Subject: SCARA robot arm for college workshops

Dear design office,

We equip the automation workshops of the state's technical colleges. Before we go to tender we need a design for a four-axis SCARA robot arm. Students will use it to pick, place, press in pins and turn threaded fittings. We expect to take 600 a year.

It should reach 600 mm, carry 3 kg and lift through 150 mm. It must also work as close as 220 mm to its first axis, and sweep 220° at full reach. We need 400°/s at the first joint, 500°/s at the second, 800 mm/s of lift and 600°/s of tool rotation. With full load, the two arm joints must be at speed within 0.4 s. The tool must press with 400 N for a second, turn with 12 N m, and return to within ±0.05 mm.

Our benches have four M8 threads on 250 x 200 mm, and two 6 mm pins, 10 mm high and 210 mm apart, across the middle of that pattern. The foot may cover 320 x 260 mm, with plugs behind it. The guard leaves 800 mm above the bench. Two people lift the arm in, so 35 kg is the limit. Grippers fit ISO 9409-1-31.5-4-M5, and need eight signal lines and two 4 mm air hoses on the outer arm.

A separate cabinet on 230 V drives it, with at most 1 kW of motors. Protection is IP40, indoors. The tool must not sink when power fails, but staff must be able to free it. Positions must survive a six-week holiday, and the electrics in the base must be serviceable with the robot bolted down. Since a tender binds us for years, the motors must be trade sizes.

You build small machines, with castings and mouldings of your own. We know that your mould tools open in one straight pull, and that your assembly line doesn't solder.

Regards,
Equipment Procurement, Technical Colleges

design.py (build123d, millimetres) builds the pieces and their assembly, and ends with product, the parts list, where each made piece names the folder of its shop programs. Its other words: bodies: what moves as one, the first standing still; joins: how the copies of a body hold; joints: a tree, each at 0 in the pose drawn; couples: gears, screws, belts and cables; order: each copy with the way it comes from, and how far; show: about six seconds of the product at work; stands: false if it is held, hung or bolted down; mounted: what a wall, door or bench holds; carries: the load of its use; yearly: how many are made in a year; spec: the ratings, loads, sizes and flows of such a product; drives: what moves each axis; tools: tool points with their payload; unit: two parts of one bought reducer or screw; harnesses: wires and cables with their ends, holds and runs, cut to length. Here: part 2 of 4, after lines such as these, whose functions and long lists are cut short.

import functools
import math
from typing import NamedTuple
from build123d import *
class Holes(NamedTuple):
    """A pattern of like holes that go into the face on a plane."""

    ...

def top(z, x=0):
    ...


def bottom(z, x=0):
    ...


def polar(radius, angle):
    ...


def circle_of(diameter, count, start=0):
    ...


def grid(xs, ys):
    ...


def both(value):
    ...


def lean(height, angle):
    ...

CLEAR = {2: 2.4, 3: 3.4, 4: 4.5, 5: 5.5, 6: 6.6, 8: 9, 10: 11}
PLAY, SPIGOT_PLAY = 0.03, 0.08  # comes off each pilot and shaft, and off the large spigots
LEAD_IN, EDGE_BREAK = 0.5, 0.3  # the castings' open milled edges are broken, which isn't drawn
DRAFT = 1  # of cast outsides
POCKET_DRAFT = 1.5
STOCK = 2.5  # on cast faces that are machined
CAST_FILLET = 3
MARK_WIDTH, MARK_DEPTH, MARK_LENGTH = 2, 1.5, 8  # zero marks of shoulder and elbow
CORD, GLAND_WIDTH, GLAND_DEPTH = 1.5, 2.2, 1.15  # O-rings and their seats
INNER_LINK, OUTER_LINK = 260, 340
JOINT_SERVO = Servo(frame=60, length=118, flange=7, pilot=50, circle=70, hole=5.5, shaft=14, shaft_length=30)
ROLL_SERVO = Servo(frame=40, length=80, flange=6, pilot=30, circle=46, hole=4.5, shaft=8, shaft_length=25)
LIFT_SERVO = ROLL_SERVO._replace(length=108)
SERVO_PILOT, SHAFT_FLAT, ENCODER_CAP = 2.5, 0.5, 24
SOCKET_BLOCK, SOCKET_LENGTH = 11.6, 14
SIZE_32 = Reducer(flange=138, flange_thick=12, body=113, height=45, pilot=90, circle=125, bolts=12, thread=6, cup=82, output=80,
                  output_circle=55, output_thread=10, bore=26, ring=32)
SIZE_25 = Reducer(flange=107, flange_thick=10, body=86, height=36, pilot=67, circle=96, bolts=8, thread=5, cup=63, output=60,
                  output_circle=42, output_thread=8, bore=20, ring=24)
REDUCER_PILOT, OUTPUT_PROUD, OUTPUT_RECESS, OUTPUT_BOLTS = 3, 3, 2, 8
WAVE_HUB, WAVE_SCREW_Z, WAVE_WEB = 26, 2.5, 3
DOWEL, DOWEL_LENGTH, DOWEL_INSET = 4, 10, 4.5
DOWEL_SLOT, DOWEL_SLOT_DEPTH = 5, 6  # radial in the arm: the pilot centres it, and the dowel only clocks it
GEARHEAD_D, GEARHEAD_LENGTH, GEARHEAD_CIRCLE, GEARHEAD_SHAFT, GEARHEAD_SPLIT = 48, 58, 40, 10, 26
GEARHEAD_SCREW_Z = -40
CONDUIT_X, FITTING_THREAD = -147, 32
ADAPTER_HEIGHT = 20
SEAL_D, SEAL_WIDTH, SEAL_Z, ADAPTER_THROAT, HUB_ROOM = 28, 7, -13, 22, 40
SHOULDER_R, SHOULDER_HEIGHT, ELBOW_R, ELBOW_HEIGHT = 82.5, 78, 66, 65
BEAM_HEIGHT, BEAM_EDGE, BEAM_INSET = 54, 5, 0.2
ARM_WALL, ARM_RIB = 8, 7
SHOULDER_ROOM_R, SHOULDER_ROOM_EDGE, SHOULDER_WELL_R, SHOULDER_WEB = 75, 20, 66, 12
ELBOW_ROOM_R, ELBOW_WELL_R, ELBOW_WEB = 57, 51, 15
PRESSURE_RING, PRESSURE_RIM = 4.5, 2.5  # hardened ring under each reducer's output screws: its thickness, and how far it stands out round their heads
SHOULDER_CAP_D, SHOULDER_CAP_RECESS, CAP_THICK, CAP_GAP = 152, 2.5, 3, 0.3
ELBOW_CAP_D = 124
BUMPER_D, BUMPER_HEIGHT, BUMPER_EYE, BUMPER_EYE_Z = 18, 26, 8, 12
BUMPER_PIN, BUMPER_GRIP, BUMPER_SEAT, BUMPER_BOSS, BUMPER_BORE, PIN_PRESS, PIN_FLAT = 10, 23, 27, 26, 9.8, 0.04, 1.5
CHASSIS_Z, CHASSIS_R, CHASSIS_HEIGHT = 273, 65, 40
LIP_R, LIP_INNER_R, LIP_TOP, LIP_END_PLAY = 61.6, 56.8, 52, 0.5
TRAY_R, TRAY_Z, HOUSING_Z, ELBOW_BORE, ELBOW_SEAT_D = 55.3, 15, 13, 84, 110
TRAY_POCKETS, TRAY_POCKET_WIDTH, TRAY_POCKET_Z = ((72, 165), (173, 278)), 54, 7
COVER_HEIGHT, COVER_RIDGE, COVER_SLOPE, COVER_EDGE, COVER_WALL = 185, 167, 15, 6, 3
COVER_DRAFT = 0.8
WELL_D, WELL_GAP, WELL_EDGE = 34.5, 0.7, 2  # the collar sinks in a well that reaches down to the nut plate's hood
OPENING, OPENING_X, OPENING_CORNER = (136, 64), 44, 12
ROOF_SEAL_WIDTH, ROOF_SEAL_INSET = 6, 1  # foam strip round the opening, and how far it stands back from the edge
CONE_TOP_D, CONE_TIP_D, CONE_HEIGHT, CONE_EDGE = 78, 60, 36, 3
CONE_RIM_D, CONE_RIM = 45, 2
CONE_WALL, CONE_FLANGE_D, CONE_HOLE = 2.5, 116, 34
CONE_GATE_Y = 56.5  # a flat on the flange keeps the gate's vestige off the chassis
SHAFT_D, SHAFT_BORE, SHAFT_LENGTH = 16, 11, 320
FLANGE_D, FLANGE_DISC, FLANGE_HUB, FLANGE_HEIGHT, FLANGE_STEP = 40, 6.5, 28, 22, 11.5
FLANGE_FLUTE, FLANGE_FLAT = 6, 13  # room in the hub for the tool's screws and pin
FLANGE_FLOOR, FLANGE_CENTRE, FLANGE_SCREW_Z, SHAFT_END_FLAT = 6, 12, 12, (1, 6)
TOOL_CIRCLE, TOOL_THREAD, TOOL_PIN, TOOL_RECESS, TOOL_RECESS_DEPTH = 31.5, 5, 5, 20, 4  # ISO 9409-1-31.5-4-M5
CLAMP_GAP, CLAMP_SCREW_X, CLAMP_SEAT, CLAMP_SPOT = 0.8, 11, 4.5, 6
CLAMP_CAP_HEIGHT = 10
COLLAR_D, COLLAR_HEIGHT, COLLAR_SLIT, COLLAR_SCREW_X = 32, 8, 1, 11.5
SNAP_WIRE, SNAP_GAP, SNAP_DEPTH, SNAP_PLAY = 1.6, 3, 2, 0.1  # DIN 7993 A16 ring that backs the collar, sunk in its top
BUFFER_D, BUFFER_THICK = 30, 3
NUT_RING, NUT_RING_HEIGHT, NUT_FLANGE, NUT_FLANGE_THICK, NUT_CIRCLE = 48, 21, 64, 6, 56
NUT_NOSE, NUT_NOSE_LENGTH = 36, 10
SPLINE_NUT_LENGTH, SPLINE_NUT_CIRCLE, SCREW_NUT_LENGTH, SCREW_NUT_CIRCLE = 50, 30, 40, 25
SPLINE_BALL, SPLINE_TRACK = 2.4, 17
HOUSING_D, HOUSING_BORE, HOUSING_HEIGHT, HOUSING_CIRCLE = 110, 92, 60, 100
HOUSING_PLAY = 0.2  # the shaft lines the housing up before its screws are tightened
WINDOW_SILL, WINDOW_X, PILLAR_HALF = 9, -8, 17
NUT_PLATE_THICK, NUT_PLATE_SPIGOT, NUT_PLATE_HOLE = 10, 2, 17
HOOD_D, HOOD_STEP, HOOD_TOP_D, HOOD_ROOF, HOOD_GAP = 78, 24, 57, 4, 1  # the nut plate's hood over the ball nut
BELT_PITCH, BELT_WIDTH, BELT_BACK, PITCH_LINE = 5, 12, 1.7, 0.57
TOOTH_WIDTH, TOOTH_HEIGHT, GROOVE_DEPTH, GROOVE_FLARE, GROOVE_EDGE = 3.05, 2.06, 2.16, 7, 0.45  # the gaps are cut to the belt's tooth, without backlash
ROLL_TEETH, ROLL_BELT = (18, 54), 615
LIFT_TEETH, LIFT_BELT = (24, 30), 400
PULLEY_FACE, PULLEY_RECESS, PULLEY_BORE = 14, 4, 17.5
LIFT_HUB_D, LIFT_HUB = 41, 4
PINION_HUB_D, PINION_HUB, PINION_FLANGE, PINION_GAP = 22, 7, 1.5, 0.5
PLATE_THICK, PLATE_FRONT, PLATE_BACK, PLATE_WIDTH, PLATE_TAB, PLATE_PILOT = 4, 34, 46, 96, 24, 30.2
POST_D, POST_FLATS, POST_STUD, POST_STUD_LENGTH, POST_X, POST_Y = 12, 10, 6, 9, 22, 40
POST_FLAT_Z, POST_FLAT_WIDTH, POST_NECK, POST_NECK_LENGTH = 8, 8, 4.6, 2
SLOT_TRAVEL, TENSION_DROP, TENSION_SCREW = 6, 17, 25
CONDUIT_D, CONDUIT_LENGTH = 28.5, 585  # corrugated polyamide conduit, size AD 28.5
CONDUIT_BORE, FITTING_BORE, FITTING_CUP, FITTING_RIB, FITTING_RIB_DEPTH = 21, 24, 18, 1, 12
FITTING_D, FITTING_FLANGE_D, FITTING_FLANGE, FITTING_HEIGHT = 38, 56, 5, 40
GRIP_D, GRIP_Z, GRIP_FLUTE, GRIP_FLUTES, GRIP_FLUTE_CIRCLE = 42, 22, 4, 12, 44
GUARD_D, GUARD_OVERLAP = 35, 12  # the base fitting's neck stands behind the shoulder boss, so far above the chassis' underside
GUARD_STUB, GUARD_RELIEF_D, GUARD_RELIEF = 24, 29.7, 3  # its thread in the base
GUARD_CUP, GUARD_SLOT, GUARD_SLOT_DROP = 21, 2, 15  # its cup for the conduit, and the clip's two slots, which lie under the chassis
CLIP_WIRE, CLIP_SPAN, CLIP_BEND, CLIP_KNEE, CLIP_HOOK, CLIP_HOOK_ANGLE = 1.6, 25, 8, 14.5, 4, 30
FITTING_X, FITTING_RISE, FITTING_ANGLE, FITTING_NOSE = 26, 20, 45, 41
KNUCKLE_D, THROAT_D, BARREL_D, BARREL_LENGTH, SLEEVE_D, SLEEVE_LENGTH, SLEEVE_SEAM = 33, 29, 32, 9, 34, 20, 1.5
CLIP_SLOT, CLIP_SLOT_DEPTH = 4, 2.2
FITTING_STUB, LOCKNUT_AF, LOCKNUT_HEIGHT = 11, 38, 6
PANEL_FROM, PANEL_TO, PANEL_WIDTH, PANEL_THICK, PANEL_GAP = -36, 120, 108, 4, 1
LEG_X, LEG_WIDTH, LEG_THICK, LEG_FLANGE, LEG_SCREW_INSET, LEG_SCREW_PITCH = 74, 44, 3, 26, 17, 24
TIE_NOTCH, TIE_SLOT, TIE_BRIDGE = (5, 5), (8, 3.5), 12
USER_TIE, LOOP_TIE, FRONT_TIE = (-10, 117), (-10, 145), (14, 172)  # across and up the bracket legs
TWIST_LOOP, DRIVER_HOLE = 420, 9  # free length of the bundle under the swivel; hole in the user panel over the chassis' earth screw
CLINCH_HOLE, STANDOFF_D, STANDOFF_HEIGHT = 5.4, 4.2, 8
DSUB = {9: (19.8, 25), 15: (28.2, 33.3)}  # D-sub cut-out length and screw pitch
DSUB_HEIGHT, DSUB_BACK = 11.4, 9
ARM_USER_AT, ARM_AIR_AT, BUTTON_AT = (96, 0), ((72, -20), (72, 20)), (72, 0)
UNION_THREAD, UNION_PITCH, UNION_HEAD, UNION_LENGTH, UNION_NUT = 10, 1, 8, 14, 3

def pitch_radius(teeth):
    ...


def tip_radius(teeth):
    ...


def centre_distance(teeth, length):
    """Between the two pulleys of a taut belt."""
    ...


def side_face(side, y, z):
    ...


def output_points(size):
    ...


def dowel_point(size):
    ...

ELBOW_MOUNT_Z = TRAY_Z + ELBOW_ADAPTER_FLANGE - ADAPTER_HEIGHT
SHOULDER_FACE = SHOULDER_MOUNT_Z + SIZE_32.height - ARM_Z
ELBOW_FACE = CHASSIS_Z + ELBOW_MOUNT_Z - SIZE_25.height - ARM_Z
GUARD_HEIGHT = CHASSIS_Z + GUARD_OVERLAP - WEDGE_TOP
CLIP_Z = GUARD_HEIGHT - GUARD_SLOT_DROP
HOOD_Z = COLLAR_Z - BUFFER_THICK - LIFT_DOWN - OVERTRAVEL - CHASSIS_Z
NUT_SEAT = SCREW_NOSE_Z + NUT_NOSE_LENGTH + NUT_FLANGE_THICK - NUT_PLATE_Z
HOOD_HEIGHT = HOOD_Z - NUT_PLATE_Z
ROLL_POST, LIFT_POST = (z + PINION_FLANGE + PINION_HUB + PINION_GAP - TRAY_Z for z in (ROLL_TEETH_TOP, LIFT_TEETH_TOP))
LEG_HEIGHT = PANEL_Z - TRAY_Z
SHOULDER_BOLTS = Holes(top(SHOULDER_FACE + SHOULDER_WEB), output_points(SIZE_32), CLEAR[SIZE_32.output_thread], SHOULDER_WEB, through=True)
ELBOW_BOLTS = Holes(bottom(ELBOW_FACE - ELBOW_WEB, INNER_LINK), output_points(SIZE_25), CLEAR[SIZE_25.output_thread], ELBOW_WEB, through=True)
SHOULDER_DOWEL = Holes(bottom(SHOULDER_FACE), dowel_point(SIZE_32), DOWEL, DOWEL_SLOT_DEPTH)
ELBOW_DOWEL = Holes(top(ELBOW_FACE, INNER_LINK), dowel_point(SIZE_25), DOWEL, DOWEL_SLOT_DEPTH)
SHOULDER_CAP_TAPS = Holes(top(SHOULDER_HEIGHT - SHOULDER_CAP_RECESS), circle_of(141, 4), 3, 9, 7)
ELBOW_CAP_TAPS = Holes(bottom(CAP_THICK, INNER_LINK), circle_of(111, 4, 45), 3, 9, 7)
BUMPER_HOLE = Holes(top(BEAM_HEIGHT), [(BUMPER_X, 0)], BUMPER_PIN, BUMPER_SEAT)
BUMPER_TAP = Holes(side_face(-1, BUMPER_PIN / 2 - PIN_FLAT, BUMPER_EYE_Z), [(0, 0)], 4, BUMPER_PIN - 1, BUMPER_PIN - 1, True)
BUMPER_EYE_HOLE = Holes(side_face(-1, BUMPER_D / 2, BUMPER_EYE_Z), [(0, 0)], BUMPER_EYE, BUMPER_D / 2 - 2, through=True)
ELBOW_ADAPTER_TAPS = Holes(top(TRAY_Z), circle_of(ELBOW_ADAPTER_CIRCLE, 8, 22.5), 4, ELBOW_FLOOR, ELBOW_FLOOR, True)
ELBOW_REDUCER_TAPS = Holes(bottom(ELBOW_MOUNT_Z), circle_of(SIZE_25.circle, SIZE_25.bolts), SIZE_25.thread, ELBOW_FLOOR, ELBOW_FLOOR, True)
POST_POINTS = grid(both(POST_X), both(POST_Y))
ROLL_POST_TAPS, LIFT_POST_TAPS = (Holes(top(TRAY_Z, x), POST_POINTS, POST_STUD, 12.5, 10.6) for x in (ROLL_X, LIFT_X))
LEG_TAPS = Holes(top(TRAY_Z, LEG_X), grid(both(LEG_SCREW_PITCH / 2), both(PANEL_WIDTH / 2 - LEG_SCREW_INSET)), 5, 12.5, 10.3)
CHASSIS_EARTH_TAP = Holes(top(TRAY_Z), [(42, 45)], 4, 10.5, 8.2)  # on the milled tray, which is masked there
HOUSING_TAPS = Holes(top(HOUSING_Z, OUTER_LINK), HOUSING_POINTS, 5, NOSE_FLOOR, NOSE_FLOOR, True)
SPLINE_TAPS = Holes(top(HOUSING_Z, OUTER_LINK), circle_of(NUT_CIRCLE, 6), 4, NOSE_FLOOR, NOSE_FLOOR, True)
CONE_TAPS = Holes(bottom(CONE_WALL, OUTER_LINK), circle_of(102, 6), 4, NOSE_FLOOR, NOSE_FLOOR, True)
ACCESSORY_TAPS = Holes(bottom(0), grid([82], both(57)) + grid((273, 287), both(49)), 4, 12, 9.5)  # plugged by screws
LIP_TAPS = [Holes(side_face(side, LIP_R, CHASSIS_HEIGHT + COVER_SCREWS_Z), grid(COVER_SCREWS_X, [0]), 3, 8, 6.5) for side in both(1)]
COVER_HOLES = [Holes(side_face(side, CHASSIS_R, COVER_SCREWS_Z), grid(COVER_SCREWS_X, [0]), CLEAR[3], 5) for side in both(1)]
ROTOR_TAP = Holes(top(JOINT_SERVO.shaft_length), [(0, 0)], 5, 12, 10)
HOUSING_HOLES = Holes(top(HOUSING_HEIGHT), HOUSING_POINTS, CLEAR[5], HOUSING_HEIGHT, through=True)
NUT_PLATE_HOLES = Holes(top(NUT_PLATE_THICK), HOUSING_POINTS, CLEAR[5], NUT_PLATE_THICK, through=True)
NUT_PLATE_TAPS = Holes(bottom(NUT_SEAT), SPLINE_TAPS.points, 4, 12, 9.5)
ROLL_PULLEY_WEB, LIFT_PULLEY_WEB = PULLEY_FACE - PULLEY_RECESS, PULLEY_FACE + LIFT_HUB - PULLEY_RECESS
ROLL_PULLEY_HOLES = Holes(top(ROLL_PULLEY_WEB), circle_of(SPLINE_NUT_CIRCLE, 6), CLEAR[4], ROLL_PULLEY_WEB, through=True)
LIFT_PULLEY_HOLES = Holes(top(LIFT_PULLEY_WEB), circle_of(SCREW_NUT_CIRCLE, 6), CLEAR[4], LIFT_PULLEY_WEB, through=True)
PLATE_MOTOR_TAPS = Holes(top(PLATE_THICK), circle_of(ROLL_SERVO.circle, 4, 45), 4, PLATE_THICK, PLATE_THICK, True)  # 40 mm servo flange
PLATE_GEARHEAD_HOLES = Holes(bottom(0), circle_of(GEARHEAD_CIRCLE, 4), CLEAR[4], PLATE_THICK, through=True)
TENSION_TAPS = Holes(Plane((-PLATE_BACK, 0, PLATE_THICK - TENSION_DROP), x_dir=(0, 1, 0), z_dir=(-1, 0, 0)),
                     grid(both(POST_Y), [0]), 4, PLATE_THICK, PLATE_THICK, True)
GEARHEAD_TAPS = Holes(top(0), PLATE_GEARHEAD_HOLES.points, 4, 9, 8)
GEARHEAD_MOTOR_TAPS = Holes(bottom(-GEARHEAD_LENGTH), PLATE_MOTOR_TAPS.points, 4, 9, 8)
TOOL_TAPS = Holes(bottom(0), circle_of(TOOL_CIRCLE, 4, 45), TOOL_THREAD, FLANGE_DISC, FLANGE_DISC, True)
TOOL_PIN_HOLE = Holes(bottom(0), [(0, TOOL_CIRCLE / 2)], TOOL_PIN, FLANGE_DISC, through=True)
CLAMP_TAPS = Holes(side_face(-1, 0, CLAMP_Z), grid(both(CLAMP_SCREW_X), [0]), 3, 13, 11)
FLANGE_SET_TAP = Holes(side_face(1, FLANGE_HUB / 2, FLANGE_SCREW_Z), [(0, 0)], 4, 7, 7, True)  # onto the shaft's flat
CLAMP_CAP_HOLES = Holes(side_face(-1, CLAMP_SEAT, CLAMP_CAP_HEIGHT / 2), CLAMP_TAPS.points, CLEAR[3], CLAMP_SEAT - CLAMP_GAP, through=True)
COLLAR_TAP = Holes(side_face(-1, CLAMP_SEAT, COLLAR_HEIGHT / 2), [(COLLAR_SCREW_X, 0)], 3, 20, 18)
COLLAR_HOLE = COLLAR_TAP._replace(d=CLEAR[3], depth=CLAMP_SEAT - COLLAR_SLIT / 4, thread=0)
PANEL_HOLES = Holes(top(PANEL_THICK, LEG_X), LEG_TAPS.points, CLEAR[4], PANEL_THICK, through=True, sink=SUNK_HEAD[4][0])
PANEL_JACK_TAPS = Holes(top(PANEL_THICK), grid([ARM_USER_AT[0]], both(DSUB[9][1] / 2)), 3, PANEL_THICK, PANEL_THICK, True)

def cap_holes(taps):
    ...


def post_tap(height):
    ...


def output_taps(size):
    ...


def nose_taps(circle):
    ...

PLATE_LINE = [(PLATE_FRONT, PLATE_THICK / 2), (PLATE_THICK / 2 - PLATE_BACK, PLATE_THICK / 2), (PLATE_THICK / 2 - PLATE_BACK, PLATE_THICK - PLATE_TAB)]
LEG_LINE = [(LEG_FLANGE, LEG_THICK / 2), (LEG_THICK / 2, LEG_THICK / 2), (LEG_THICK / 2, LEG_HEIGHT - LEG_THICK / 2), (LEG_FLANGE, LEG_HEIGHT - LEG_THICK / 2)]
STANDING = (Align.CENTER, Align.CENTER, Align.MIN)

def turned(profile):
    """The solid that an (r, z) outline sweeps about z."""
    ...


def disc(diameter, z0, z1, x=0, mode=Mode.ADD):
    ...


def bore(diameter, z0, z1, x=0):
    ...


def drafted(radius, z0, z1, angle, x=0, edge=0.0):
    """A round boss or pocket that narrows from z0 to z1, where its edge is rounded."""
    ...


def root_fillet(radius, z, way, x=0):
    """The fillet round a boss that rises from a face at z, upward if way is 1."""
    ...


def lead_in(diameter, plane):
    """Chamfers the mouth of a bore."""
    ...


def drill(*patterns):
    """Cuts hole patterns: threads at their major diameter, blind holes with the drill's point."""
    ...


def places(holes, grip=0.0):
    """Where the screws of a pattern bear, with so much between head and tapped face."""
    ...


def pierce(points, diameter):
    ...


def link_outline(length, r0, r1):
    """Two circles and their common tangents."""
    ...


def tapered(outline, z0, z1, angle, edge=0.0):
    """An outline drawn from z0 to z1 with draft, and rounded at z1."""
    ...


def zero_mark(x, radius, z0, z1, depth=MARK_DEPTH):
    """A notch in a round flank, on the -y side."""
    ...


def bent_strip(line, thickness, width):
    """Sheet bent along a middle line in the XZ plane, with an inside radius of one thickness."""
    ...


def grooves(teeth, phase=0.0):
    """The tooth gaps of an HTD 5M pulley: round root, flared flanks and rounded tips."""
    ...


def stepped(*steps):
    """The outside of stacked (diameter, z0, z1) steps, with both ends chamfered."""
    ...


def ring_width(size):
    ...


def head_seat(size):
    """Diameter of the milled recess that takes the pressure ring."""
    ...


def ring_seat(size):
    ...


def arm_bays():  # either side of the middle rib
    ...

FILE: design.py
@functools.cache
def arm_casting():
    swell = lean(STOCK, DRAFT)
    shoulder_r, elbow_r = SHOULDER_R + swell, ELBOW_R + swell
    waist, flat = lean(BEAM_HEIGHT + 2 * CAST_FILLET, DRAFT), BEAM_EDGE + 1.5
    with BuildPart() as blends:  # between the beam's top and the two bosses
        add(root_fillet(SHOULDER_R - waist, BEAM_HEIGHT, 1))
        add(root_fillet(ELBOW_R - waist, BEAM_HEIGHT, 1, INNER_LINK))
        add(tapered(link_outline(INNER_LINK, SHOULDER_R - flat, ELBOW_R - flat), BEAM_HEIGHT, ELBOW_HEIGHT, 45), mode=Mode.INTERSECT)
    shoulder_ceiling, elbow_floor = SHOULDER_FACE + 4, ELBOW_FACE - 2
    with BuildPart() as casting:
        add(tapered(link_outline(INNER_LINK, shoulder_r - BEAM_INSET, elbow_r - BEAM_INSET), -STOCK, BEAM_HEIGHT, DRAFT, BEAM_EDGE))
        add(drafted(shoulder_r, -STOCK, SHOULDER_HEIGHT + STOCK, DRAFT))
        add(drafted(elbow_r, -STOCK, ELBOW_HEIGHT + STOCK, DRAFT, INNER_LINK))
        for bay in arm_bays():
            add(tapered(bay, -STOCK, BEAM_HEIGHT - ARM_WALL, POCKET_DRAFT, CAST_FILLET), mode=Mode.SUBTRACT)
        # rooms for the reducers, wells for their screws, and the bosses between
        add(drafted(SHOULDER_ROOM_R, -STOCK, shoulder_ceiling, POCKET_DRAFT, 0, SHOULDER_ROOM_EDGE), mode=Mode.SUBTRACT)
        add(drafted(SHOULDER_WELL_R, SHOULDER_HEIGHT + STOCK, SHOULDER_FACE + SHOULDER_WEB + STOCK, POCKET_DRAFT, 0, CAST_FILLET), mode=Mode.SUBTRACT)
        add(drafted(SIZE_32.output / 2 + 8, shoulder_ceiling, SHOULDER_FACE - OUTPUT_RECESS - STOCK, 15))
        add(drafted(ELBOW_ROOM_R, ELBOW_HEIGHT + STOCK, elbow_floor, POCKET_DRAFT, INNER_LINK, CAST_FILLET), mode=Mode.SUBTRACT)
        add(drafted(ELBOW_WELL_R, -STOCK, ELBOW_FACE - ELBOW_WEB - STOCK, POCKET_DRAFT, INNER_LINK, CAST_FILLET), mode=Mode.SUBTRACT)
        add(drafted(SIZE_25.output / 2 + 8, elbow_floor, ELBOW_FACE + OUTPUT_RECESS + STOCK, 15, INNER_LINK))
        add([root_fillet(SIZE_32.output / 2 + 7, shoulder_ceiling, -1), root_fillet(SIZE_25.output / 2 + 7, elbow_floor, 1, INNER_LINK), blends.part])
    return casting.part


def make_inner_arm():
    with BuildPart() as arm:
        add(arm_casting())
        split(bisect_by=top(0))
        split(bisect_by=bottom(SHOULDER_HEIGHT))
        bore(2 * ELBOW_R, ELBOW_HEIGHT, SHOULDER_HEIGHT, INNER_LINK)
        # seats of the reducers' outputs: size 32 from below, size 25 from above
        for size, x, face, web, way in ((SIZE_32, 0, SHOULDER_FACE, SHOULDER_WEB, -1), (SIZE_25, INNER_LINK, ELBOW_FACE, ELBOW_WEB, 1)):
            mouth = face + way * OUTPUT_RECESS
            bore(size.body, mouth, mouth + way * STOCK, x)
            bore(size.output, face, mouth, x)
            lead_in(size.output, (top if way > 0 else bottom)(mouth, x))
            bore(ring_seat(size), face, face - way * GLAND_DEPTH, x)
            bore(head_seat(size), face - way * web, face - way * (web + STOCK), x)
        bore(SHOULDER_CAP_D + 2 * CAP_GAP, SHOULDER_HEIGHT - SHOULDER_CAP_RECESS, SHOULDER_HEIGHT)
        bore(ELBOW_CAP_D + 2 * CAP_GAP, 0, CAP_THICK, INNER_LINK)
        zero_mark(0, SHOULDER_R, 0, MARK_LENGTH)
        zero_mark(INNER_LINK, CHASSIS_R, ELBOW_HEIGHT - MARK_LENGTH, ELBOW_HEIGHT)
        for dowel in (SHOULDER_DOWEL, ELBOW_DOWEL):
            with BuildSketch(dowel.plane), Locations(*dowel.points):
                SlotOverall(DOWEL_SLOT, dowel.d)
            extrude(amount=-dowel.depth, mode=Mode.SUBTRACT)
        drill(SHOULDER_BOLTS, ELBOW_BOLTS, SHOULDER_CAP_TAPS, ELBOW_CAP_TAPS, BUMPER_HOLE)
    return arm.part


def pressure_ring_blank(size):
    with BuildSketch(mode=Mode.PRIVATE) as blank:
        Circle((size.output_circle + ring_width(size)) / 2)
        pierce([(0, 0)], size.output_circle - ring_width(size))
        pierce(output_points(size), CLEAR[size.output_thread])
    return blank.sketch


# The rings spread the output screws' preload to about 100 MPa on the casting, which yields at 165 in temper T6.
def make_shoulder_pressure_ring():
    with BuildPart() as ring:
        extrude(pressure_ring_blank(SIZE_32), PRESSURE_RING)
    return ring.part


def make_elbow_pressure_ring():
    with BuildPart() as ring:
        extrude(pressure_ring_blank(SIZE_25), PRESSURE_RING)
    return ring.part


def make_shoulder_cap():
    with BuildPart() as cap:
        disc(SHOULDER_CAP_D, 0, CAP_THICK)
        drill(cap_holes(SHOULDER_CAP_TAPS))
    return cap.part


def make_elbow_cap():
    with BuildPart() as cap:
        disc(ELBOW_CAP_D, 0, CAP_THICK)
        drill(cap_holes(ELBOW_CAP_TAPS))
    return cap.part


def make_elbow_bumper():
    with BuildPart() as bumper:
        disc(BUMPER_D, 0, BUMPER_HEIGHT)
        chamfer(bumper.edges().sort_by(Axis.Z)[-1], LEAD_IN)
        bore(BUMPER_BORE, 0, BUMPER_GRIP)
        drill(BUMPER_EYE_HOLE)
    return bumper.part


STOP_PIN_OUTSIDE = stepped((BUMPER_PIN + PIN_PRESS, -BUMPER_SEAT, BUMPER_GRIP))


def make_stop_pin():  # the screw on its flat keeps the bumper on, and lies deeper than the bumper is squeezed
    with BuildPart() as pin:
        add(turned([(0, -BUMPER_SEAT), *STOP_PIN_OUTSIDE, (0, BUMPER_GRIP)]))
        with Locations(*places(BUMPER_TAP)):
            Box(BUMPER_PIN, BUMPER_EYE, BUMPER_PIN, align=STANDING, mode=Mode.SUBTRACT)
        drill(BUMPER_TAP)
    return pin.part


# ================================================================ outer arm
def obround(radius):
    return link_outline(OUTER_LINK, radius, radius)


def lip_outline():
    """Short at both ends, for the scatter of the cover's shrinkage."""
    return Pos(LIP_END_PLAY, 0) * link_outline(OUTER_LINK - 2 * LIP_END_PLAY, LIP_R, LIP_R)


@functools.cache
def chassis_casting():
    parting, rim, floor = CHASSIS_HEIGHT + STOCK, LIP_TOP + STOCK, TRAY_Z + STOCK
    with BuildSketch() as pockets:
        for start, end in TRAY_POCKETS:
            with Locations(((start + end) / 2, 0)):
                RectangleRounded(end - start, TRAY_POCKET_WIDTH, 3 * CAST_FILLET)
    with BuildPart() as casting:
        add(tapered(obround(CHASSIS_R + STOCK), parting, -STOCK, DRAFT))
        add(tapered(obround(LIP_R + STOCK), parting, rim, DRAFT))
        add(tapered(obround(LIP_INNER_R), rim, floor, POCKET_DRAFT, CAST_FILLET), mode=Mode.SUBTRACT)
        for pocket in pockets.faces():
            add(tapered(pocket, floor, TRAY_POCKET_Z, 2 * POCKET_DRAFT, CAST_FILLET), mode=Mode.SUBTRACT)
        add(drafted(ELBOW_BORE / 2 - STOCK, floor, -STOCK, POCKET_DRAFT), mode=Mode.SUBTRACT)
        add(drafted(NUT_RING / 2 - STOCK, floor, -STOCK, POCKET_DRAFT, OUTER_LINK), mode=Mode.SUBTRACT)
    return casting.part


def make_chassis():
    with BuildPart() as chassis:
        add(chassis_casting())
        split(bisect_by=top(0))
        split(bisect_by=bottom(LIP_TOP))
        # flank, and rim and lip for the cover
        extrude(obround(CHASSIS_R), LIP_TOP, dir=(0, 0, 1), mode=Mode.INTERSECT)
        with BuildSketch(top(CHASSIS_HEIGHT)):
            add(obround(CHASSIS_R + STOCK))
            add(lip_outline(), mode=Mode.SUBTRACT)
        extrude(amount=LIP_TOP, mode=Mode.SUBTRACT)
        # tray, and the seats of elbow drive, nut housing, spline nut and cone
        extrude(top(TRAY_Z) * obround(TRAY_R), LIP_TOP, dir=(0, 0, 1), mode=Mode.SUBTRACT)
        for diameter, z0, z1, x in ((ELBOW_BORE, 0, TRAY_Z, 0), (NUT_RING, 0, HOUSING_Z, OUTER_LINK)):
            bore(diameter, z0, z1, x)
            lead_in(diameter, top(z1, x))
        bore(ELBOW_SEAT_D, 0, ELBOW_MOUNT_Z)
        bore(HOUSING_D, HOUSING_Z, TRAY_Z, OUTER_LINK)
        bore(CONE_FLANGE_D + 2 * CAP_GAP, 0, CONE_WALL, OUTER_LINK)
        zero_mark(0, CHASSIS_R, 0, MARK_LENGTH)
        drill(ELBOW_ADAPTER_TAPS, ROLL_POST_TAPS, LIFT_POST_TAPS, LEG_TAPS, CHASSIS_EARTH_TAP, HOUSING_TAPS, SPLINE_TAPS)
        drill(ELBOW_REDUCER_TAPS, CONE_TAPS, ACCESSORY_TAPS, *LIP_TAPS)
    return chassis.part


def cover_body(inset):
    """The cover's outside, or with inset its inside."""
    roof = Plane((COVER_RIDGE, 0, COVER_HEIGHT), x_dir=(0, 1, 0), z_dir=(lean(1, COVER_SLOPE), 0, 1))
    with BuildPart(mode=Mode.PRIVATE) as body:
        add(tapered(obround(CHASSIS_R - inset), 0, COVER_HEIGHT - inset, DRAFT if inset else COVER_DRAFT))
        split(bisect_by=roof.offset(-inset), keep=Keep.BOTTOM)
        fillet(body.edges().filter_by(Axis.Y), 3 * COVER_EDGE - inset)
        fillet([edge for edge in body.edges() if edge.bounding_box().min.Z > 1 and edge.bounding_box().size.X > 1], COVER_EDGE - inset)
        foot = HOOD_Z + WELL_GAP - CHASSIS_HEIGHT
        add(drafted(WELL_D / 2 + inset, foot, COVER_HEIGHT, -DRAFT, OUTER_LINK), mode=Mode.SUBTRACT)
        slope = body.faces().filter_by(roof)[0]
        fillet(slope.inner_wires()[0].edges(), WELL_EDGE / 2 if inset else WELL_EDGE)
    return body.part


def cover_window():
    """The opening in the roof for the user panel."""
    with BuildSketch(mode=Mode.PRIVATE) as opening:
        with Locations((OPENING_X, 0)):
            RectangleRounded(*OPENING, OPENING_CORNER)
    return tapered(opening.sketch, COVER_HEIGHT - 2 * COVER_WALL, COVER_HEIGHT + COVER_WALL, DRAFT)


def make_cover():
    with BuildPart() as cover:
        add(cover_body(0))
        add([cover_body(COVER_WALL), cover_window()], mode=Mode.SUBTRACT)
        drill(*COVER_HOLES)
    return cover.part


def make_roof_seal():  # four butted lengths of foam strip, squeezed from 2 mm to the gap between roof and user panel
    with BuildPart() as seal:
        with BuildSketch():
            Rectangle(*(size + 2 * (ROOF_SEAL_INSET + ROOF_SEAL_WIDTH) for size in OPENING))
            Rectangle(*(size + 2 * ROOF_SEAL_INSET for size in OPENING), mode=Mode.SUBTRACT)
        extrude(amount=PANEL_GAP)
    return seal.part


def cone_body(inset):
    """The cone's outside below its flange, or with inset its inside."""
    slope = math.degrees(math.atan((CONE_TOP_D - CONE_TIP_D) / 2 / CONE_HEIGHT))
    return drafted(CONE_TOP_D / 2 - inset + lean(inset, slope), inset, inset - CONE_HEIGHT, slope, edge=CONE_EDGE - inset)


CONE_HOLES = Holes(top(CONE_WALL), CONE_TAPS.points, CLEAR[4], CONE_WALL, through=True)


def make_cone():
    with BuildPart() as cone:
        add(cone_body(0))
        add(drafted(CONE_FLANGE_D / 2, CONE_WALL, 0, DRAFT))
        fillet(cone.edges().filter_by_position(Axis.Z, -0.01, 0.01).sort_by(SortBy.RADIUS)[0], 1)
        split(bisect_by=Plane((0, CONE_GATE_Y, CONE_WALL), z_dir=(0, -1, lean(1, DRAFT))))
        add(drafted(CONE_RIM_D / 2, -CONE_HEIGHT, -CONE_HEIGHT - CONE_RIM, 2 * POCKET_DRAFT))
        add(drafted(CONE_RIM_D / 2 - CONE_RIM, -CONE_HEIGHT - CONE_RIM, -CONE_HEIGHT, 2 * POCKET_DRAFT), mode=Mode.SUBTRACT)
        add(cone_body(CONE_WALL), mode=Mode.SUBTRACT)
        bore(CONE_HOLE, -CONE_HEIGHT, 0)
        drill(CONE_HOLES)
    return cone.part


# ================================================================ lift and roll
HOUSING_OUTSIDE = stepped((HOUSING_D - HOUSING_PLAY, 0, HOUSING_HEIGHT))
HOUSING_INSIDE = [(HOUSING_BORE / 2 + LEAD_IN, HOUSING_HEIGHT), (HOUSING_BORE / 2, HOUSING_HEIGHT - LEAD_IN), (HOUSING_BORE / 2, 0)]


def make_nut_housing():
    with BuildPart() as housing:
        add(turned(HOUSING_OUTSIDE + HOUSING_INSIDE))
        with BuildSketch(top(WINDOW_SILL)):  # two windows for the belts, either side of a pillar
            with Locations(*grid([WINDOW_X - HOUSING_D / 4], both(PILLAR_HALF + HOUSING_D / 4))):
                Rectangle(HOUSING_D / 2, HOUSING_D / 2)
        extrude(amount=HOUSING_HEIGHT, mode=Mode.SUBTRACT)
        drill(HOUSING_HOLES)
    return housing.part


def recess_line(diameter, mouth, floor, hole, end):
    """The inside of a chamfered recess and the hole in its floor."""
    way = math.copysign(LEAD_IN, floor - mouth)
    return [(diameter / 2 + LEAD_IN, mouth), (diameter / 2, mouth + way), (diameter / 2, floor), (hole / 2, floor), (hole / 2, end)]


HOOD_ROOM = HOOD_HEIGHT - HOOD_ROOF
NUT_PLATE_OUTSIDE = stepped((HOUSING_BORE - SPIGOT_PLAY, -NUT_PLATE_SPIGOT, 0), (HOUSING_D, 0, NUT_PLATE_THICK),
                            (HOOD_D, NUT_PLATE_THICK, HOOD_STEP), (HOOD_TOP_D, HOOD_STEP, HOOD_HEIGHT))
NUT_PLATE_INSIDE = [(NUT_FLANGE / 2 + HOOD_GAP, -NUT_PLATE_SPIGOT), (NUT_FLANGE / 2 + HOOD_GAP, NUT_SEAT),
                    *recess_line(NUT_RING, NUT_SEAT, HOOD_ROOM, NUT_PLATE_HOLE, HOOD_HEIGHT)]


def make_nut_plate():  # the ball nut hangs in its hood, whose standing top is the lift's lower stop
    with BuildPart() as plate:
        add(turned(NUT_PLATE_OUTSIDE + NUT_PLATE_INSIDE[::-1]))
        drill(NUT_PLATE_HOLES, NUT_PLATE_TAPS)
    return plate.part


# The nut pulleys have z = 0 on the nut's nose.
ROLL_PULLEY_OUTSIDE = stepped((2 * tip_radius(ROLL_TEETH[1]), -PULLEY_RECESS, ROLL_PULLEY_WEB))
LIFT_PULLEY_OUTSIDE = stepped((LIFT_HUB_D, -PULLEY_RECESS, LIFT_HUB - PULLEY_RECESS), (2 * tip_radius(LIFT_TEETH[1]), LIFT_HUB - PULLEY_RECESS, LIFT_PULLEY_WEB))


def pulley_inside(web):
    return recess_line(NUT_NOSE, -PULLEY_RECESS, 0, PULLEY_BORE, web)


def nut_pulley(outside, teeth, holes):
    with BuildPart() as pulley:
        add(turned(outside + pulley_inside(holes.depth)[::-1]))
        extrude(holes.plane * grooves(teeth), -PULLEY_FACE, mode=Mode.SUBTRACT)
        drill(holes)
    return pulley.part


def make_roll_pulley():
    return nut_pulley(ROLL_PULLEY_OUTSIDE, ROLL_TEETH[1], ROLL_PULLEY_HOLES)


def make_lift_pulley():
    return nut_pulley(LIFT_PULLEY_OUTSIDE, LIFT_TEETH[1], LIFT_PULLEY_HOLES)


def plate_cutouts():
    with BuildSketch(mode=Mode.PRIVATE) as cutouts:
        Circle(PLATE_PILOT / 2)
        with Locations(*POST_POINTS):
            SlotCenterToCenter(SLOT_TRAVEL, CLEAR[4])
    return cutouts.sketch

def make_motor_plate():  # slides on its posts; two screws in the tab push it back to tension the belt
    with BuildPart() as plate:
        add(bent_strip(PLATE_LINE, PLATE_THICK, PLATE_WIDTH))
        extrude(plate_cutouts(), PLATE_THICK, mode=Mode.SUBTRACT)
        drill(PLATE_MOTOR_TAPS, PLATE_GEARHEAD_HOLES, TENSION_TAPS)
    return plate.part


def post_outside(height):
    return stepped((POST_STUD, -POST_STUD_LENGTH, 0), (POST_D, 0, height))


def post(height):
    with BuildPart() as pillar:
        add(turned([(0, -POST_STUD_LENGTH), *post_outside(height), (0, height)]))
        bore(POST_D, -POST_NECK_LENGTH, 0)  # thread relief
        disc(POST_NECK, -POST_NECK_LENGTH, 0)
        with Locations(*[(0, y, POST_FLAT_Z) for y in both(POST_D / 2)]):
            Box(POST_D, POST_D - POST_FLATS, POST_FLAT_WIDTH, mode=Mode.SUBTRACT)
        drill(post_tap(height))
    return pillar.part


def make_roll_post():
    return post(ROLL_POST)


def make_lift_post():
    return post(LIFT_POST)


# ================================================================ on the shaft
FLANGE_OUTSIDE = stepped((FLANGE_D, 0, FLANGE_DISC), (FLANGE_HUB, FLANGE_DISC, FLANGE_HEIGHT))
FLANGE_INSIDE = recess_line(SHAFT_D, FLANGE_HEIGHT, FLANGE_FLOOR, FLANGE_CENTRE, TOOL_RECESS_DEPTH)
FLANGE_RECESS = recess_line(TOOL_RECESS, 0, TOOL_RECESS_DEPTH, FLANGE_CENTRE, FLANGE_FLOOR)[:3]
SNAP_ROOM, SNAP_SEAT = SNAP_WIRE / 2 + SNAP_PLAY, COLLAR_HEIGHT - SNAP_DEPTH - SNAP_WIRE / math.sqrt(2)
# A 45 degree seat presses the snap ring into its groove.
COLLAR_INSIDE = [(SHAFT_D / 2 + SNAP_ROOM, COLLAR_HEIGHT), (SHAFT_D / 2 + SNAP_ROOM, SNAP_SEAT + SNAP_ROOM), (SHAFT_D / 2, SNAP_SEAT), (SHAFT_D / 2, 0)]


def ring_inside(height):
    return [(SHAFT_D / 2 + LEAD_IN, height), (SHAFT_D / 2, height - LEAD_IN), (SHAFT_D / 2, 0)]


def hub_reliefs(z):
    """Four flutes and a flat up the hub, from z on."""
    with BuildSketch(top(z), mode=Mode.PRIVATE) as reliefs:
        with Locations(*TOOL_TAPS.points):
            Circle(FLANGE_FLUTE / 2)
        with Locations((0, -FLANGE_HUB / 2)):
            Rectangle(FLANGE_HUB / 2, FLANGE_HUB - 2 * FLANGE_FLAT)
    extrude(reliefs.sketch, FLANGE_HEIGHT, mode=Mode.SUBTRACT)


def make_tool_flange():
    with BuildPart() as flange:
        add(turned(FLANGE_OUTSIDE + FLANGE_INSIDE + FLANGE_RECESS[::-1]))
        hub_reliefs(FLANGE_DISC)
        with Locations((0, -FLANGE_D / 2, FLANGE_STEP)):  # room for the clamp cap
            Box(FLANGE_D, FLANGE_D, FLANGE_HEIGHT, align=STANDING, mode=Mode.SUBTRACT)
        drill(CLAMP_TAPS, TOOL_TAPS, TOOL_PIN_HOLE, FLANGE_SET_TAP)
    return flange.part


def make_clamp_cap():
    with BuildPart() as cap:
        add(turned(stepped((FLANGE_HUB, 0, CLAMP_CAP_HEIGHT)) + ring_inside(CLAMP_CAP_HEIGHT)))
        hub_reliefs(0)
        split(bisect_by=side_face(-1, CLAMP_GAP, 0))
        with Locations(*places(CLAMP_CAP_HOLES)):
            Cylinder(CLAMP_SPOT / 2, FLANGE_HUB, align=STANDING, mode=Mode.SUBTRACT)
        drill(CLAMP_CAP_HOLES)
    return cap.part


def make_stop_collar():
    with BuildPart() as collar:
        add(turned(stepped((COLLAR_D, 0, COLLAR_HEIGHT)) + COLLAR_INSIDE))
        with Locations((COLLAR_D / 2, 0)):
            Box(COLLAR_D, COLLAR_SLIT, COLLAR_HEIGHT, align=STANDING, mode=Mode.SUBTRACT)
        with Locations(*places(COLLAR_TAP)):
            Cylinder(CLAMP_SPOT / 2, COLLAR_D, align=STANDING, mode=Mode.SUBTRACT)
        drill(COLLAR_TAP, COLLAR_HOLE)
    return collar.part


def make_shaft_buffer():
    with BuildPart() as buffer:
        with BuildSketch():
            Circle(BUFFER_D / 2)
            pierce([(0, 0)], SHAFT_D + 0.6)
        extrude(amount=BUFFER_THICK)
    return buffer.part


# ================================================================ the conduit's foot
def conduit_cup(mouth, end):
    """The inside of the elbow fitting: a cup for the conduit, with the rib of its retaining clip, which locks in a corrugation and lets it turn."""
    line, r, z = recess_line(CONDUIT_D, mouth, mouth - FITTING_CUP, FITTING_BORE, end), CONDUIT_D / 2, mouth - FITTING_RIB_DEPTH
    return [*line[:2], (r, z + 2 * FITTING_RIB), (r - FITTING_RIB, z), (r - FITTING_RIB, z - FITTING_RIB), (r, z - FITTING_RIB), *line[2:]]


BASE_FITTING_OUTSIDE = stepped((FITTING_THREAD, -GUARD_STUB, -GUARD_RELIEF), (GUARD_RELIEF_D, -GUARD_RELIEF, 0), (FITTING_FLANGE_D, 0, FITTING_FLANGE),
                               (FITTING_D, FITTING_FLANGE, GRIP_Z), (GRIP_D, GRIP_Z, FITTING_HEIGHT), (GUARD_D, FITTING_HEIGHT, GUARD_HEIGHT))
BASE_FITTING_CUP = recess_line(CONDUIT_D, GUARD_HEIGHT, GUARD_HEIGHT - GUARD_CUP, FITTING_BORE, FITTING_FLANGE)
BASE_FITTING_MOUTH = [(FITTING_BORE / 2, 2 * LEAD_IN - GUARD_STUB), (FITTING_BORE / 2 + 2 * LEAD_IN, -GUARD_STUB)]
FLUTE_POINTS = circle_of(GRIP_FLUTE_CIRCLE, GRIP_FLUTES)


def make_base_fitting():  # of steel: its neck is the stop that the folded outer arm meets behind the shoulder, before it reaches the conduit
    with BuildPart() as fitting:
        add(turned(BASE_FITTING_OUTSIDE + BASE_FITTING_CUP[:-1] + BASE_FITTING_MOUTH))
        with BuildSketch(top(GRIP_Z)), Locations(*FLUTE_POINTS):  # for a hook spanner
            Circle(GRIP_FLUTE / 2)
        extrude(amount=FITTING_HEIGHT - GRIP_Z, mode=Mode.SUBTRACT)
        with Locations(*[(0, y, CLIP_Z) for y in both(GUARD_D / 2)]):  # slots of the conduit clip
            Box(GUARD_D, GUARD_D - CLIP_SPAN, GUARD_SLOT, mode=Mode.SUBTRACT)
    return fitting.part


CLIP_LEG_Y = (CLIP_SPAN + CLIP_WIRE) / 2
CLIP_TIP = Vector(CLIP_KNEE, CLIP_LEG_Y) + Vector(polar(CLIP_HOOK, -CLIP_HOOK_ANGLE))
CLIP_HALF = [(-(GUARD_D + CLIP_WIRE) / 2, CLIP_LEG_Y), (CLIP_KNEE, CLIP_LEG_Y), (CLIP_TIP.X, CLIP_TIP.Y)]
CLIP_LINE = [(x, -y) for x, y in reversed(CLIP_HALF)] + CLIP_HALF


def make_conduit_clip():  # its legs lie in a corrugation of the conduit and let it turn; its hooks spring round the fitting's neck
    with BuildPart() as clip:
        with BuildLine() as middle:
            FilletPolyline(*CLIP_LINE, radius=CLIP_BEND)
        with BuildSketch(Plane(middle.wire() @ 0, z_dir=middle.wire() % 0)):
            Circle(CLIP_WIRE / 2)
        sweep(path=middle.wire())
    return clip.part


# ================================================================ conduit bracket
LEG_POINTS = grid([LEG_SCREW_INSET], both(LEG_SCREW_PITCH / 2))
# Pairs of slots for cable ties, as (y, z, turn): upright for bundles that run up the leg, level for one that crosses it.
LEG_SLOTS = [(y + side, z, 90) for y, z in (USER_TIE, LOOP_TIE) for side in both(TIE_BRIDGE / 2)]
LEG_SLOTS += [(FRONT_TIE[0], FRONT_TIE[1] + side, 0) for side in both(TIE_BRIDGE / 2)]


def make_bracket_leg():
    with BuildPart() as leg:
        add(bent_strip(LEG_LINE, LEG_THICK, LEG_WIDTH))
        drill(Holes(bottom(0), LEG_POINTS, CLEAR[5], LEG_THICK, through=True), Holes(top(LEG_HEIGHT), LEG_POINTS, CLINCH_HOLE, LEG_THICK, through=True))
        with BuildSketch(Plane.YZ):
            with Locations(*[Pos(y, z) * Rot(0, 0, turn) for y, z, turn in LEG_SLOTS]):
                SlotOverall(*TIE_SLOT)
        extrude(amount=LEG_THICK, mode=Mode.SUBTRACT)
    return leg.part


def user_panel_blank():
    with BuildSketch(mode=Mode.PRIVATE) as blank:
        with Locations(((PANEL_FROM + PANEL_TO) / 2, 0)):
            Rectangle(PANEL_TO - PANEL_FROM, PANEL_WIDTH)
        fillet(blank.vertices().group_by(Axis.X)[0], 30)
        fillet(blank.vertices().group_by(Axis.X)[-1], 5)
        pierce([(FITTING_X, 0)], FITTING_THREAD + 0.4)
        pierce([*ARM_AIR_AT, BUTTON_AT], UNION_THREAD + 0.3)
        pierce(CHASSIS_EARTH_TAP.points, DRIVER_HOLE)
        with Locations(ARM_USER_AT):
            RectangleRounded(DSUB_HEIGHT, DSUB[9][0], 2, mode=Mode.SUBTRACT)
    return blank.sketch


def make_user_panel():
    with BuildPart() as panel:
        extrude(user_panel_blank(), PANEL_THICK)
        drill(PANEL_HOLES, PANEL_JACK_TAPS)
    return panel.part


# ================================================================ bought drives
PLUG = {"Mini-Fit 2x2": (9.6, 9.6), "Micro-Fit 2x4": (12.9, 6.9), "Mini-Fit 2": (5.4, 9.6)}


def end_socket(servo, y, z):
    """On a servo's side, facing its rear."""
    return Plane(((servo.frame + SOCKET_BLOCK - 1) / 2, y, z), x_dir=(0, 1, 0), z_dir=(0, 0, -1))


def side_socket(z):
    """On the lift servo's side, facing the elbow."""
    return Plane((-4, -(LIFT_SERVO.frame + SOCKET_BLOCK - 1) / 2, z), x_dir=(0, 0, 1), z_dir=(-1, 0, 0))


JOINT_SOCKETS, ROLL_SOCKETS = ({"power": ("Mini-Fit 2x2", end_socket(servo, -7.5, z)), "encoder": ("Micro-Fit 2x4", end_socket(servo, 6, z))}
                               for servo, z in ((JOINT_SERVO, -76), (ROLL_SERVO, -30)))
LIFT_SOCKETS = {"power": ("Mini-Fit 2x2", side_socket(-36)), "brake": ("Mini-Fit 2", side_socket(-54)), "encoder": ("Micro-Fit 2x4", side_socket(-74))}


def rotor_span(servo):
    return -16, ENCODER_CAP + 10 - servo.length


def shaft_flats(diameter, z0, z1):
    """Two flats at right angles, for set screws."""
    with Locations((0, 0, z0)), PolarLocations(diameter / 2, 2, angular_range=180):
        Box(2 * SHAFT_FLAT, diameter, z1 - z0, align=STANDING, mode=Mode.SUBTRACT)


def set_screw_taps(hub, shaft, z):
    wall = (hub - shaft) / 2 + SHAFT_FLAT
    return [Holes(Plane((*polar(hub / 2, a), z), x_dir=(0, 0, 1), z_dir=(*polar(1, a), 0)), [(0, 0)], 4, wall + 0.1, wall + 0.1, True) for a in (0, 90)]


def set_screw_places(hub, shaft, z):
    return [place for taps in set_screw_taps(hub, shaft, z) for place in places(taps, shaft / 2 - SHAFT_FLAT + 6 - hub / 2)]


def make_servo_case(servo, sockets):
    notch = servo.frame - servo.circle / math.sqrt(2) + 2 * servo.hole
    with BuildPart() as case:
        with BuildSketch() as square:
            Rectangle(servo.frame, servo.frame)
            chamfer(square.vertices(), servo.frame / 20)
            pierce(circle_of(servo.circle, 4, 45), servo.hole)
        extrude(amount=-servo.flange)
        with BuildSketch():
            Rectangle(servo.frame, servo.frame)
            with GridLocations(servo.frame, servo.frame, 2, 2):
                RectangleRounded(notch, notch, 3, mode=Mode.SUBTRACT)
        extrude(amount=ENCODER_CAP - servo.length)
        add(drafted(0.42 * servo.frame, ENCODER_CAP - servo.length, -servo.length, 3, edge=3))
        disc(servo.pilot - PLAY, 0, SERVO_PILOT)
        bore(servo.shaft, SERVO_PILOT, 8 - servo.length)
        bore(servo.frame / 2, *rotor_span(servo))
        for plug, mouth in sockets.values():
            width, height = PLUG[plug]
            with Locations(mouth.offset(-SOCKET_LENGTH)):
                Box(width + 2, SOCKET_BLOCK, SOCKET_LENGTH, align=STANDING)
            with Locations(mouth.offset(-10)):
                Box(width + 0.3, height + 0.3, 10, align=STANDING, mode=Mode.SUBTRACT)
    return case.part


def make_servo_rotor(servo):
    front, rear = rotor_span(servo)
    with BuildPart() as rotor:
        disc(servo.shaft - PLAY, 9 - servo.length, servo.shaft_length)
        chamfer(rotor.edges().sort_by(Axis.Z)[-1], 0.3)
        disc(servo.frame / 2 - 1, front - 0.05, rear + 0.05)
        shaft_flats(servo.shaft, servo.shaft_length - (12 if servo is JOINT_SERVO else 20), servo.shaft_length)
        if servo is JOINT_SERVO:
            drill(ROTOR_TAP)
    return rotor.part


def roller_track(size, play):
    """The crossed rollers' raceway, as a vee round the output, from below."""
    r, z = size.output / 2 + play, size.height - size.output_thread - OUTPUT_PROUD / 2
    return [(r, z - 3.5), (r + 3.5, z), (r, z + 3.5)]


def case_holes(size):
    return Holes(top(size.flange_thick), circle_of(size.circle, size.bolts), CLEAR[size.thread], size.flange_thick, through=True)


def make_reducer_case(size):
    """Circular spline and outer ring of the output bearing."""
    rim, diaphragm, track = size.height - OUTPUT_PROUD, size.height - 2 * size.output_thread, roller_track(size, PLAY)
    with BuildPart() as case:
        add(turned(stepped((size.pilot - PLAY, -REDUCER_PILOT, 0), (size.flange, 0, size.flange_thick), (size.body, size.flange_thick, rim))
                   + [(track[0][0], rim), *track[::-1], (track[0][0], diaphragm), (size.cup / 2, diaphragm), (size.cup / 2, -REDUCER_PILOT)]))
        drill(case_holes(size))
    return case.part


def make_reducer_output(size):
    """Flexspline and inner ring of the output bearing."""
    diaphragm, cup, track = size.height - 2 * size.output_thread - 0.3, size.cup / 2 - 0.1, roller_track(size, -PLAY / 2)
    r = track[0][0]
    with BuildPart() as output:
        add(turned([(cup, 3), (cup, diaphragm), (r, diaphragm), *track, (r, size.height - LEAD_IN), (r - LEAD_IN, size.height),
                    (size.bore / 2, size.height), (size.bore / 2, diaphragm - 0.8), (cup - 0.7, diaphragm - 0.8), (cup - 0.7, 3)]))
        drill(output_taps(size), Holes(top(size.height), dowel_point(size), DOWEL, DOWEL_LENGTH / 2))
    return output.part


def make_wave_generator(size):
    """Its web is screwed onto the end of the motor's shaft, which sets its depth and takes its thrust."""
    seat, shaft, hole = JOINT_SERVO.shaft_length - ADAPTER_HEIGHT, JOINT_SERVO.shaft / 2, CLEAR[ROTOR_TAP.d] / 2
    with BuildPart() as generator:
        add(turned(stepped((WAVE_HUB, -4, 5), (size.cup - 1.7, 5, seat + WAVE_WEB)) + [(hole, seat + WAVE_WEB), (hole, seat), (shaft, seat), (shaft, -4)]))
        drill(*set_screw_taps(WAVE_HUB, JOINT_SERVO.shaft, WAVE_SCREW_Z))
    return generator.part


def make_gearhead_case():
    with BuildPart() as case:
        disc(GEARHEAD_D, -GEARHEAD_LENGTH, 0)
        with BuildSketch(top(-GEARHEAD_LENGTH)):
            RectangleRounded(ROLL_SERVO.frame + 2, ROLL_SERVO.frame + 2, 3)
        extrude(amount=14)
        disc(ROLL_SERVO.pilot - PLAY, 0, SERVO_PILOT)
        bore(GEARHEAD_SHAFT, -6, SERVO_PILOT)
        bore(ROLL_SERVO.pilot, -GEARHEAD_SPLIT, -6)
        bore(PINION_HUB_D, -GEARHEAD_LENGTH, -GEARHEAD_SPLIT)
        bore(ROLL_SERVO.pilot, -GEARHEAD_LENGTH, SERVO_PILOT + 0.5 - GEARHEAD_LENGTH)
        drill(GEARHEAD_TAPS, GEARHEAD_MOTOR_TAPS)
        drill(*[hole._replace(d=6, thread=0) for hole in set_screw_taps(GEARHEAD_D, ROLL_SERVO.shaft, GEARHEAD_SCREW_Z)])  # for the hex key
    return case.part


def make_gearhead_output():
    with BuildPart() as output:
        disc(ROLL_SERVO.pilot - 0.1, 0.05 - GEARHEAD_SPLIT, -6.05)
        disc(GEARHEAD_SHAFT - PLAY, -GEARHEAD_SPLIT / 2, ROLL_SERVO.shaft_length)
        chamfer(output.edges().sort_by(Axis.Z)[-1], 0.3)
        shaft_flats(GEARHEAD_SHAFT, 5, ROLL_SERVO.shaft_length)
    return output.part


def make_gearhead_input():
    """The sun gear's hub."""
    with BuildPart() as hub:
        disc(PINION_HUB_D - 0.1, 5 - GEARHEAD_LENGTH, -GEARHEAD_SPLIT - 0.1)
        bore(ROLL_SERVO.shaft, -GEARHEAD_LENGTH, ROLL_SERVO.shaft_length + 1 - GEARHEAD_LENGTH)
        drill(*set_screw_taps(PINION_HUB_D, ROLL_SERVO.shaft, GEARHEAD_SCREW_Z))
    return hub.part


def make_lip_seal():
    shaft, seat = JOINT_SERVO.shaft / 2 - 0.1, SEAL_D / 2 + 0.05
    with BuildPart() as seal:
        add(turned([(shaft + 1, 0), (seat, 0), (seat, SEAL_WIDTH), (seat - 1.5, SEAL_WIDTH), (seat - 1.5, 1.5), (shaft + 2.5, 1.5),
                    (shaft + 2.5, SEAL_WIDTH - 1), (shaft + 1, SEAL_WIDTH - 1), (shaft, SEAL_WIDTH - 2)]))
    return seal.part


def make_o_ring(diameter):
    with BuildPart() as ring:
        Torus((diameter + CORD) / 2, CORD / 2)
    return ring.part


def make_shaft():  # hollow, with four straight ball tracks; the helical track is left out
    with BuildPart() as shaft:
        add(turned(stepped((SHAFT_D - PLAY, 0, SHAFT_LENGTH)) + [(SHAFT_BORE / 2, SHAFT_LENGTH), (SHAFT_BORE / 2, 0)]))
        with PolarLocations(SPLINE_TRACK / 2, 4, 45):
            Cylinder(SPLINE_BALL / 2 + PLAY, SHAFT_LENGTH, align=STANDING, mode=Mode.SUBTRACT)
        with Locations((0, SHAFT_D / 2, FLANGE_SCREW_Z - FLANGE_FLOOR)):  # flat for the flange's set screw
            Box(SHAFT_D, 2 * SHAFT_END_FLAT[0], SHAFT_END_FLAT[1], mode=Mode.SUBTRACT)
        with Locations((0, 0, SHAFT_LENGTH - SNAP_DEPTH)):
            Torus(SHAFT_D / 2, SNAP_WIRE / 2 + PLAY, mode=Mode.SUBTRACT)
    return shaft.part


def ball_rows(radius, mode):
    with Locations(*[(0, 0, -NUT_NOSE_LENGTH - NUT_RING_HEIGHT / 2 + z) for z in both(5)]):
        Torus(NUT_NOSE / 2 + 0.5, radius, mode=mode)


def make_nut_ring():
    """The flanged outer ring of a rotary nut's support bearing."""
    under = -NUT_NOSE_LENGTH - NUT_FLANGE_THICK
    end, inside = -NUT_NOSE_LENGTH - NUT_RING_HEIGHT, NUT_NOSE / 2 + PLAY
    with BuildPart() as ring:
        add(turned(stepped((NUT_RING - PLAY, end, under), (NUT_FLANGE - PLAY, under, -NUT_NOSE_LENGTH)) + [(inside, -NUT_NOSE_LENGTH), (inside, end)]))
        ball_rows(2 + PLAY, Mode.SUBTRACT)
        drill(Holes(top(-NUT_NOSE_LENGTH), SPLINE_TAPS.points, CLEAR[4], NUT_FLANGE_THICK, through=True))
    return ring.part


def rotary_nut(length, circle, ball_tracks):
    inside = SHAFT_D / 2 + PLAY
    with BuildPart() as nut:
        add(turned(stepped((NUT_NOSE - PLAY, -length, 0)) + [(inside, 0), (inside, -length)]))
        ball_rows(2, Mode.ADD)
        if ball_tracks:
            with Locations((0, 0, -length)), PolarLocations(SPLINE_TRACK / 2, ball_tracks, 45):
                Cylinder(SPLINE_BALL / 2, length, align=STANDING)
        drill(nose_taps(circle))
    return nut.part


def make_spline_nut():
    return rotary_nut(SPLINE_NUT_LENGTH, SPLINE_NUT_CIRCLE, 4)


def make_screw_nut():
    return rotary_nut(SCREW_NUT_LENGTH, SCREW_NUT_CIRCLE, 0)


def make_motor_pulley(teeth, belt, shaft):
    start = PINION_HUB + PINION_FLANGE
    with BuildPart() as pulley:
        disc(2 * tip_radius(teeth), start, start + PULLEY_FACE)
        extrude(top(start) * grooves(teeth, belt // BELT_PITCH % 2 * 180 / teeth), PULLEY_FACE, mode=Mode.SUBTRACT)
        for z in (PINION_HUB, start + PULLEY_FACE):
            disc(round(2 * tip_radius(teeth)) + 5, z, z + PINION_FLANGE)
        disc(PINION_HUB_D, 0, PINION_HUB)
        bore(shaft, 0, start + PULLEY_FACE + PINION_FLANGE)
        drill(*set_screw_taps(PINION_HUB_D, shaft, PINION_HUB / 2))
    return pulley.part


def make_belt(teeth, length):
    """Its origin is the small pulley's axis."""
    span, (small, large) = centre_distance(teeth, length), map(pitch_radius, teeth)
    wrap = math.acos((small - large) / span)
    straight = span * math.sin(wrap)
    root = PITCH_LINE + TOOTH_HEIGHT - TOOTH_WIDTH / 2
    centres = []
    for k in range(length // BELT_PITCH // 2 + 1):
        run = k * BELT_PITCH - wrap * large
        if run < straight:
            angle, on = wrap + min(run, 0) / large, max(run, 0)
            x, y = span + (large - root) * math.cos(angle) - on * math.sin(wrap), (large - root) * math.sin(angle) + on * math.cos(wrap)
        else:
            x, y = polar(small - root, math.degrees(wrap + (run - straight) / small))
        centres += [(x, y), (x, -y)] if y > 1 else [(x, 0)]
    with BuildPart() as belt:
        with BuildSketch():
            add(link_outline(span, *(tip_radius(n) + BELT_BACK for n in teeth)))
            add(link_outline(span, *map(tip_radius, teeth)), mode=Mode.SUBTRACT)
            with Locations(*centres):
                Circle(TOOTH_WIDTH / 2)
        extrude(amount=BELT_WIDTH)
    return belt.part


# ================================================================ bought fittings and sockets
def hexagon(across, z0, z1, mode=Mode.ADD):
    with BuildSketch(top(z0), mode=Mode.PRIVATE) as outline:
        RegularPolygon(across / 2, 6, major_radius=False)
    extrude(outline.sketch, z1 - z0, mode=mode)


def swivel_neck(play):
    """The beaded neck that the elbow fitting turns on."""
    r, z = FITTING_BORE / 2 + 2 + play, LOCKNUT_HEIGHT
    return [(r, z), (r, z + 5 - play), (r + 0.8, z + 5 - play), (r + 0.8, z + 6), (r, z + 9 + play)]


def make_swivel_foot():
    neck = swivel_neck(0)
    with BuildPart() as foot:
        hexagon(LOCKNUT_AF, 0, LOCKNUT_HEIGHT)
        disc(FITTING_THREAD, -FITTING_STUB, 0)
        add(turned([(0, neck[0][1]), *neck, (0, neck[-1][1])]))
        bore(FITTING_BORE, -FITTING_STUB, FITTING_RISE)
        fillet(foot.edges().group_by(Axis.Z)[0].sort_by(SortBy.RADIUS)[0], 1.5)  # the bundle leaves over a rounded mouth
    return foot.part


KNUCKLE = Plane((0, 0, FITTING_RISE), x_dir=(0, 1, 0), z_dir=(-lean(1, FITTING_ANGLE), 0, 1))
ELBOW_MOUTH = KNUCKLE.offset(FITTING_NOSE)


def make_swivel_elbow():
    """Stem and round knuckle; then throat, barrel, seam and clip sleeve in steps toward the conduit."""
    neck, seam = swivel_neck(0.15), -SLEEVE_LENGTH - SLEEVE_SEAM
    nose = stepped((THROAT_D, -FITTING_NOSE, seam - BARREL_LENGTH), (BARREL_D, seam - BARREL_LENGTH, seam), (THROAT_D, seam, -SLEEVE_LENGTH), (SLEEVE_D, -SLEEVE_LENGTH, 0))
    with BuildPart() as elbow:
        disc(KNUCKLE_D, LOCKNUT_HEIGHT + 0.15, FITTING_RISE + KNUCKLE_D / 2 - 1)
        fillet(elbow.edges().sort_by(Axis.Z)[-1], KNUCKLE_D / 2 - 1)
        with Locations(ELBOW_MOUTH):
            add(turned([(0, -FITTING_NOSE), *nose, (0, 0)]))
            add(turned([(0, 0), *conduit_cup(0, -FITTING_NOSE), (0, -FITTING_NOSE)]), mode=Mode.SUBTRACT)
            with Locations(*[(x, 0, -FITTING_RIB_DEPTH) for x in both(SLEEVE_D / 2)]):  # slots of the retaining clip
                Box(2 * CLIP_SLOT_DEPTH, SLEEVE_D, CLIP_SLOT, mode=Mode.SUBTRACT)
        with Locations(KNUCKLE):
            Sphere(FITTING_BORE / 2 + LEAD_IN, mode=Mode.SUBTRACT)
        bore(FITTING_BORE, 0, FITTING_RISE)
        add(turned([(0, neck[0][1]), *neck, (0, neck[-1][1])]), mode=Mode.SUBTRACT)
    return elbow.part


def make_nut(thread, across, height):
    with BuildPart() as nut:
        hexagon(across, 0, height)
        bore(thread, 0, height)
    return nut.part
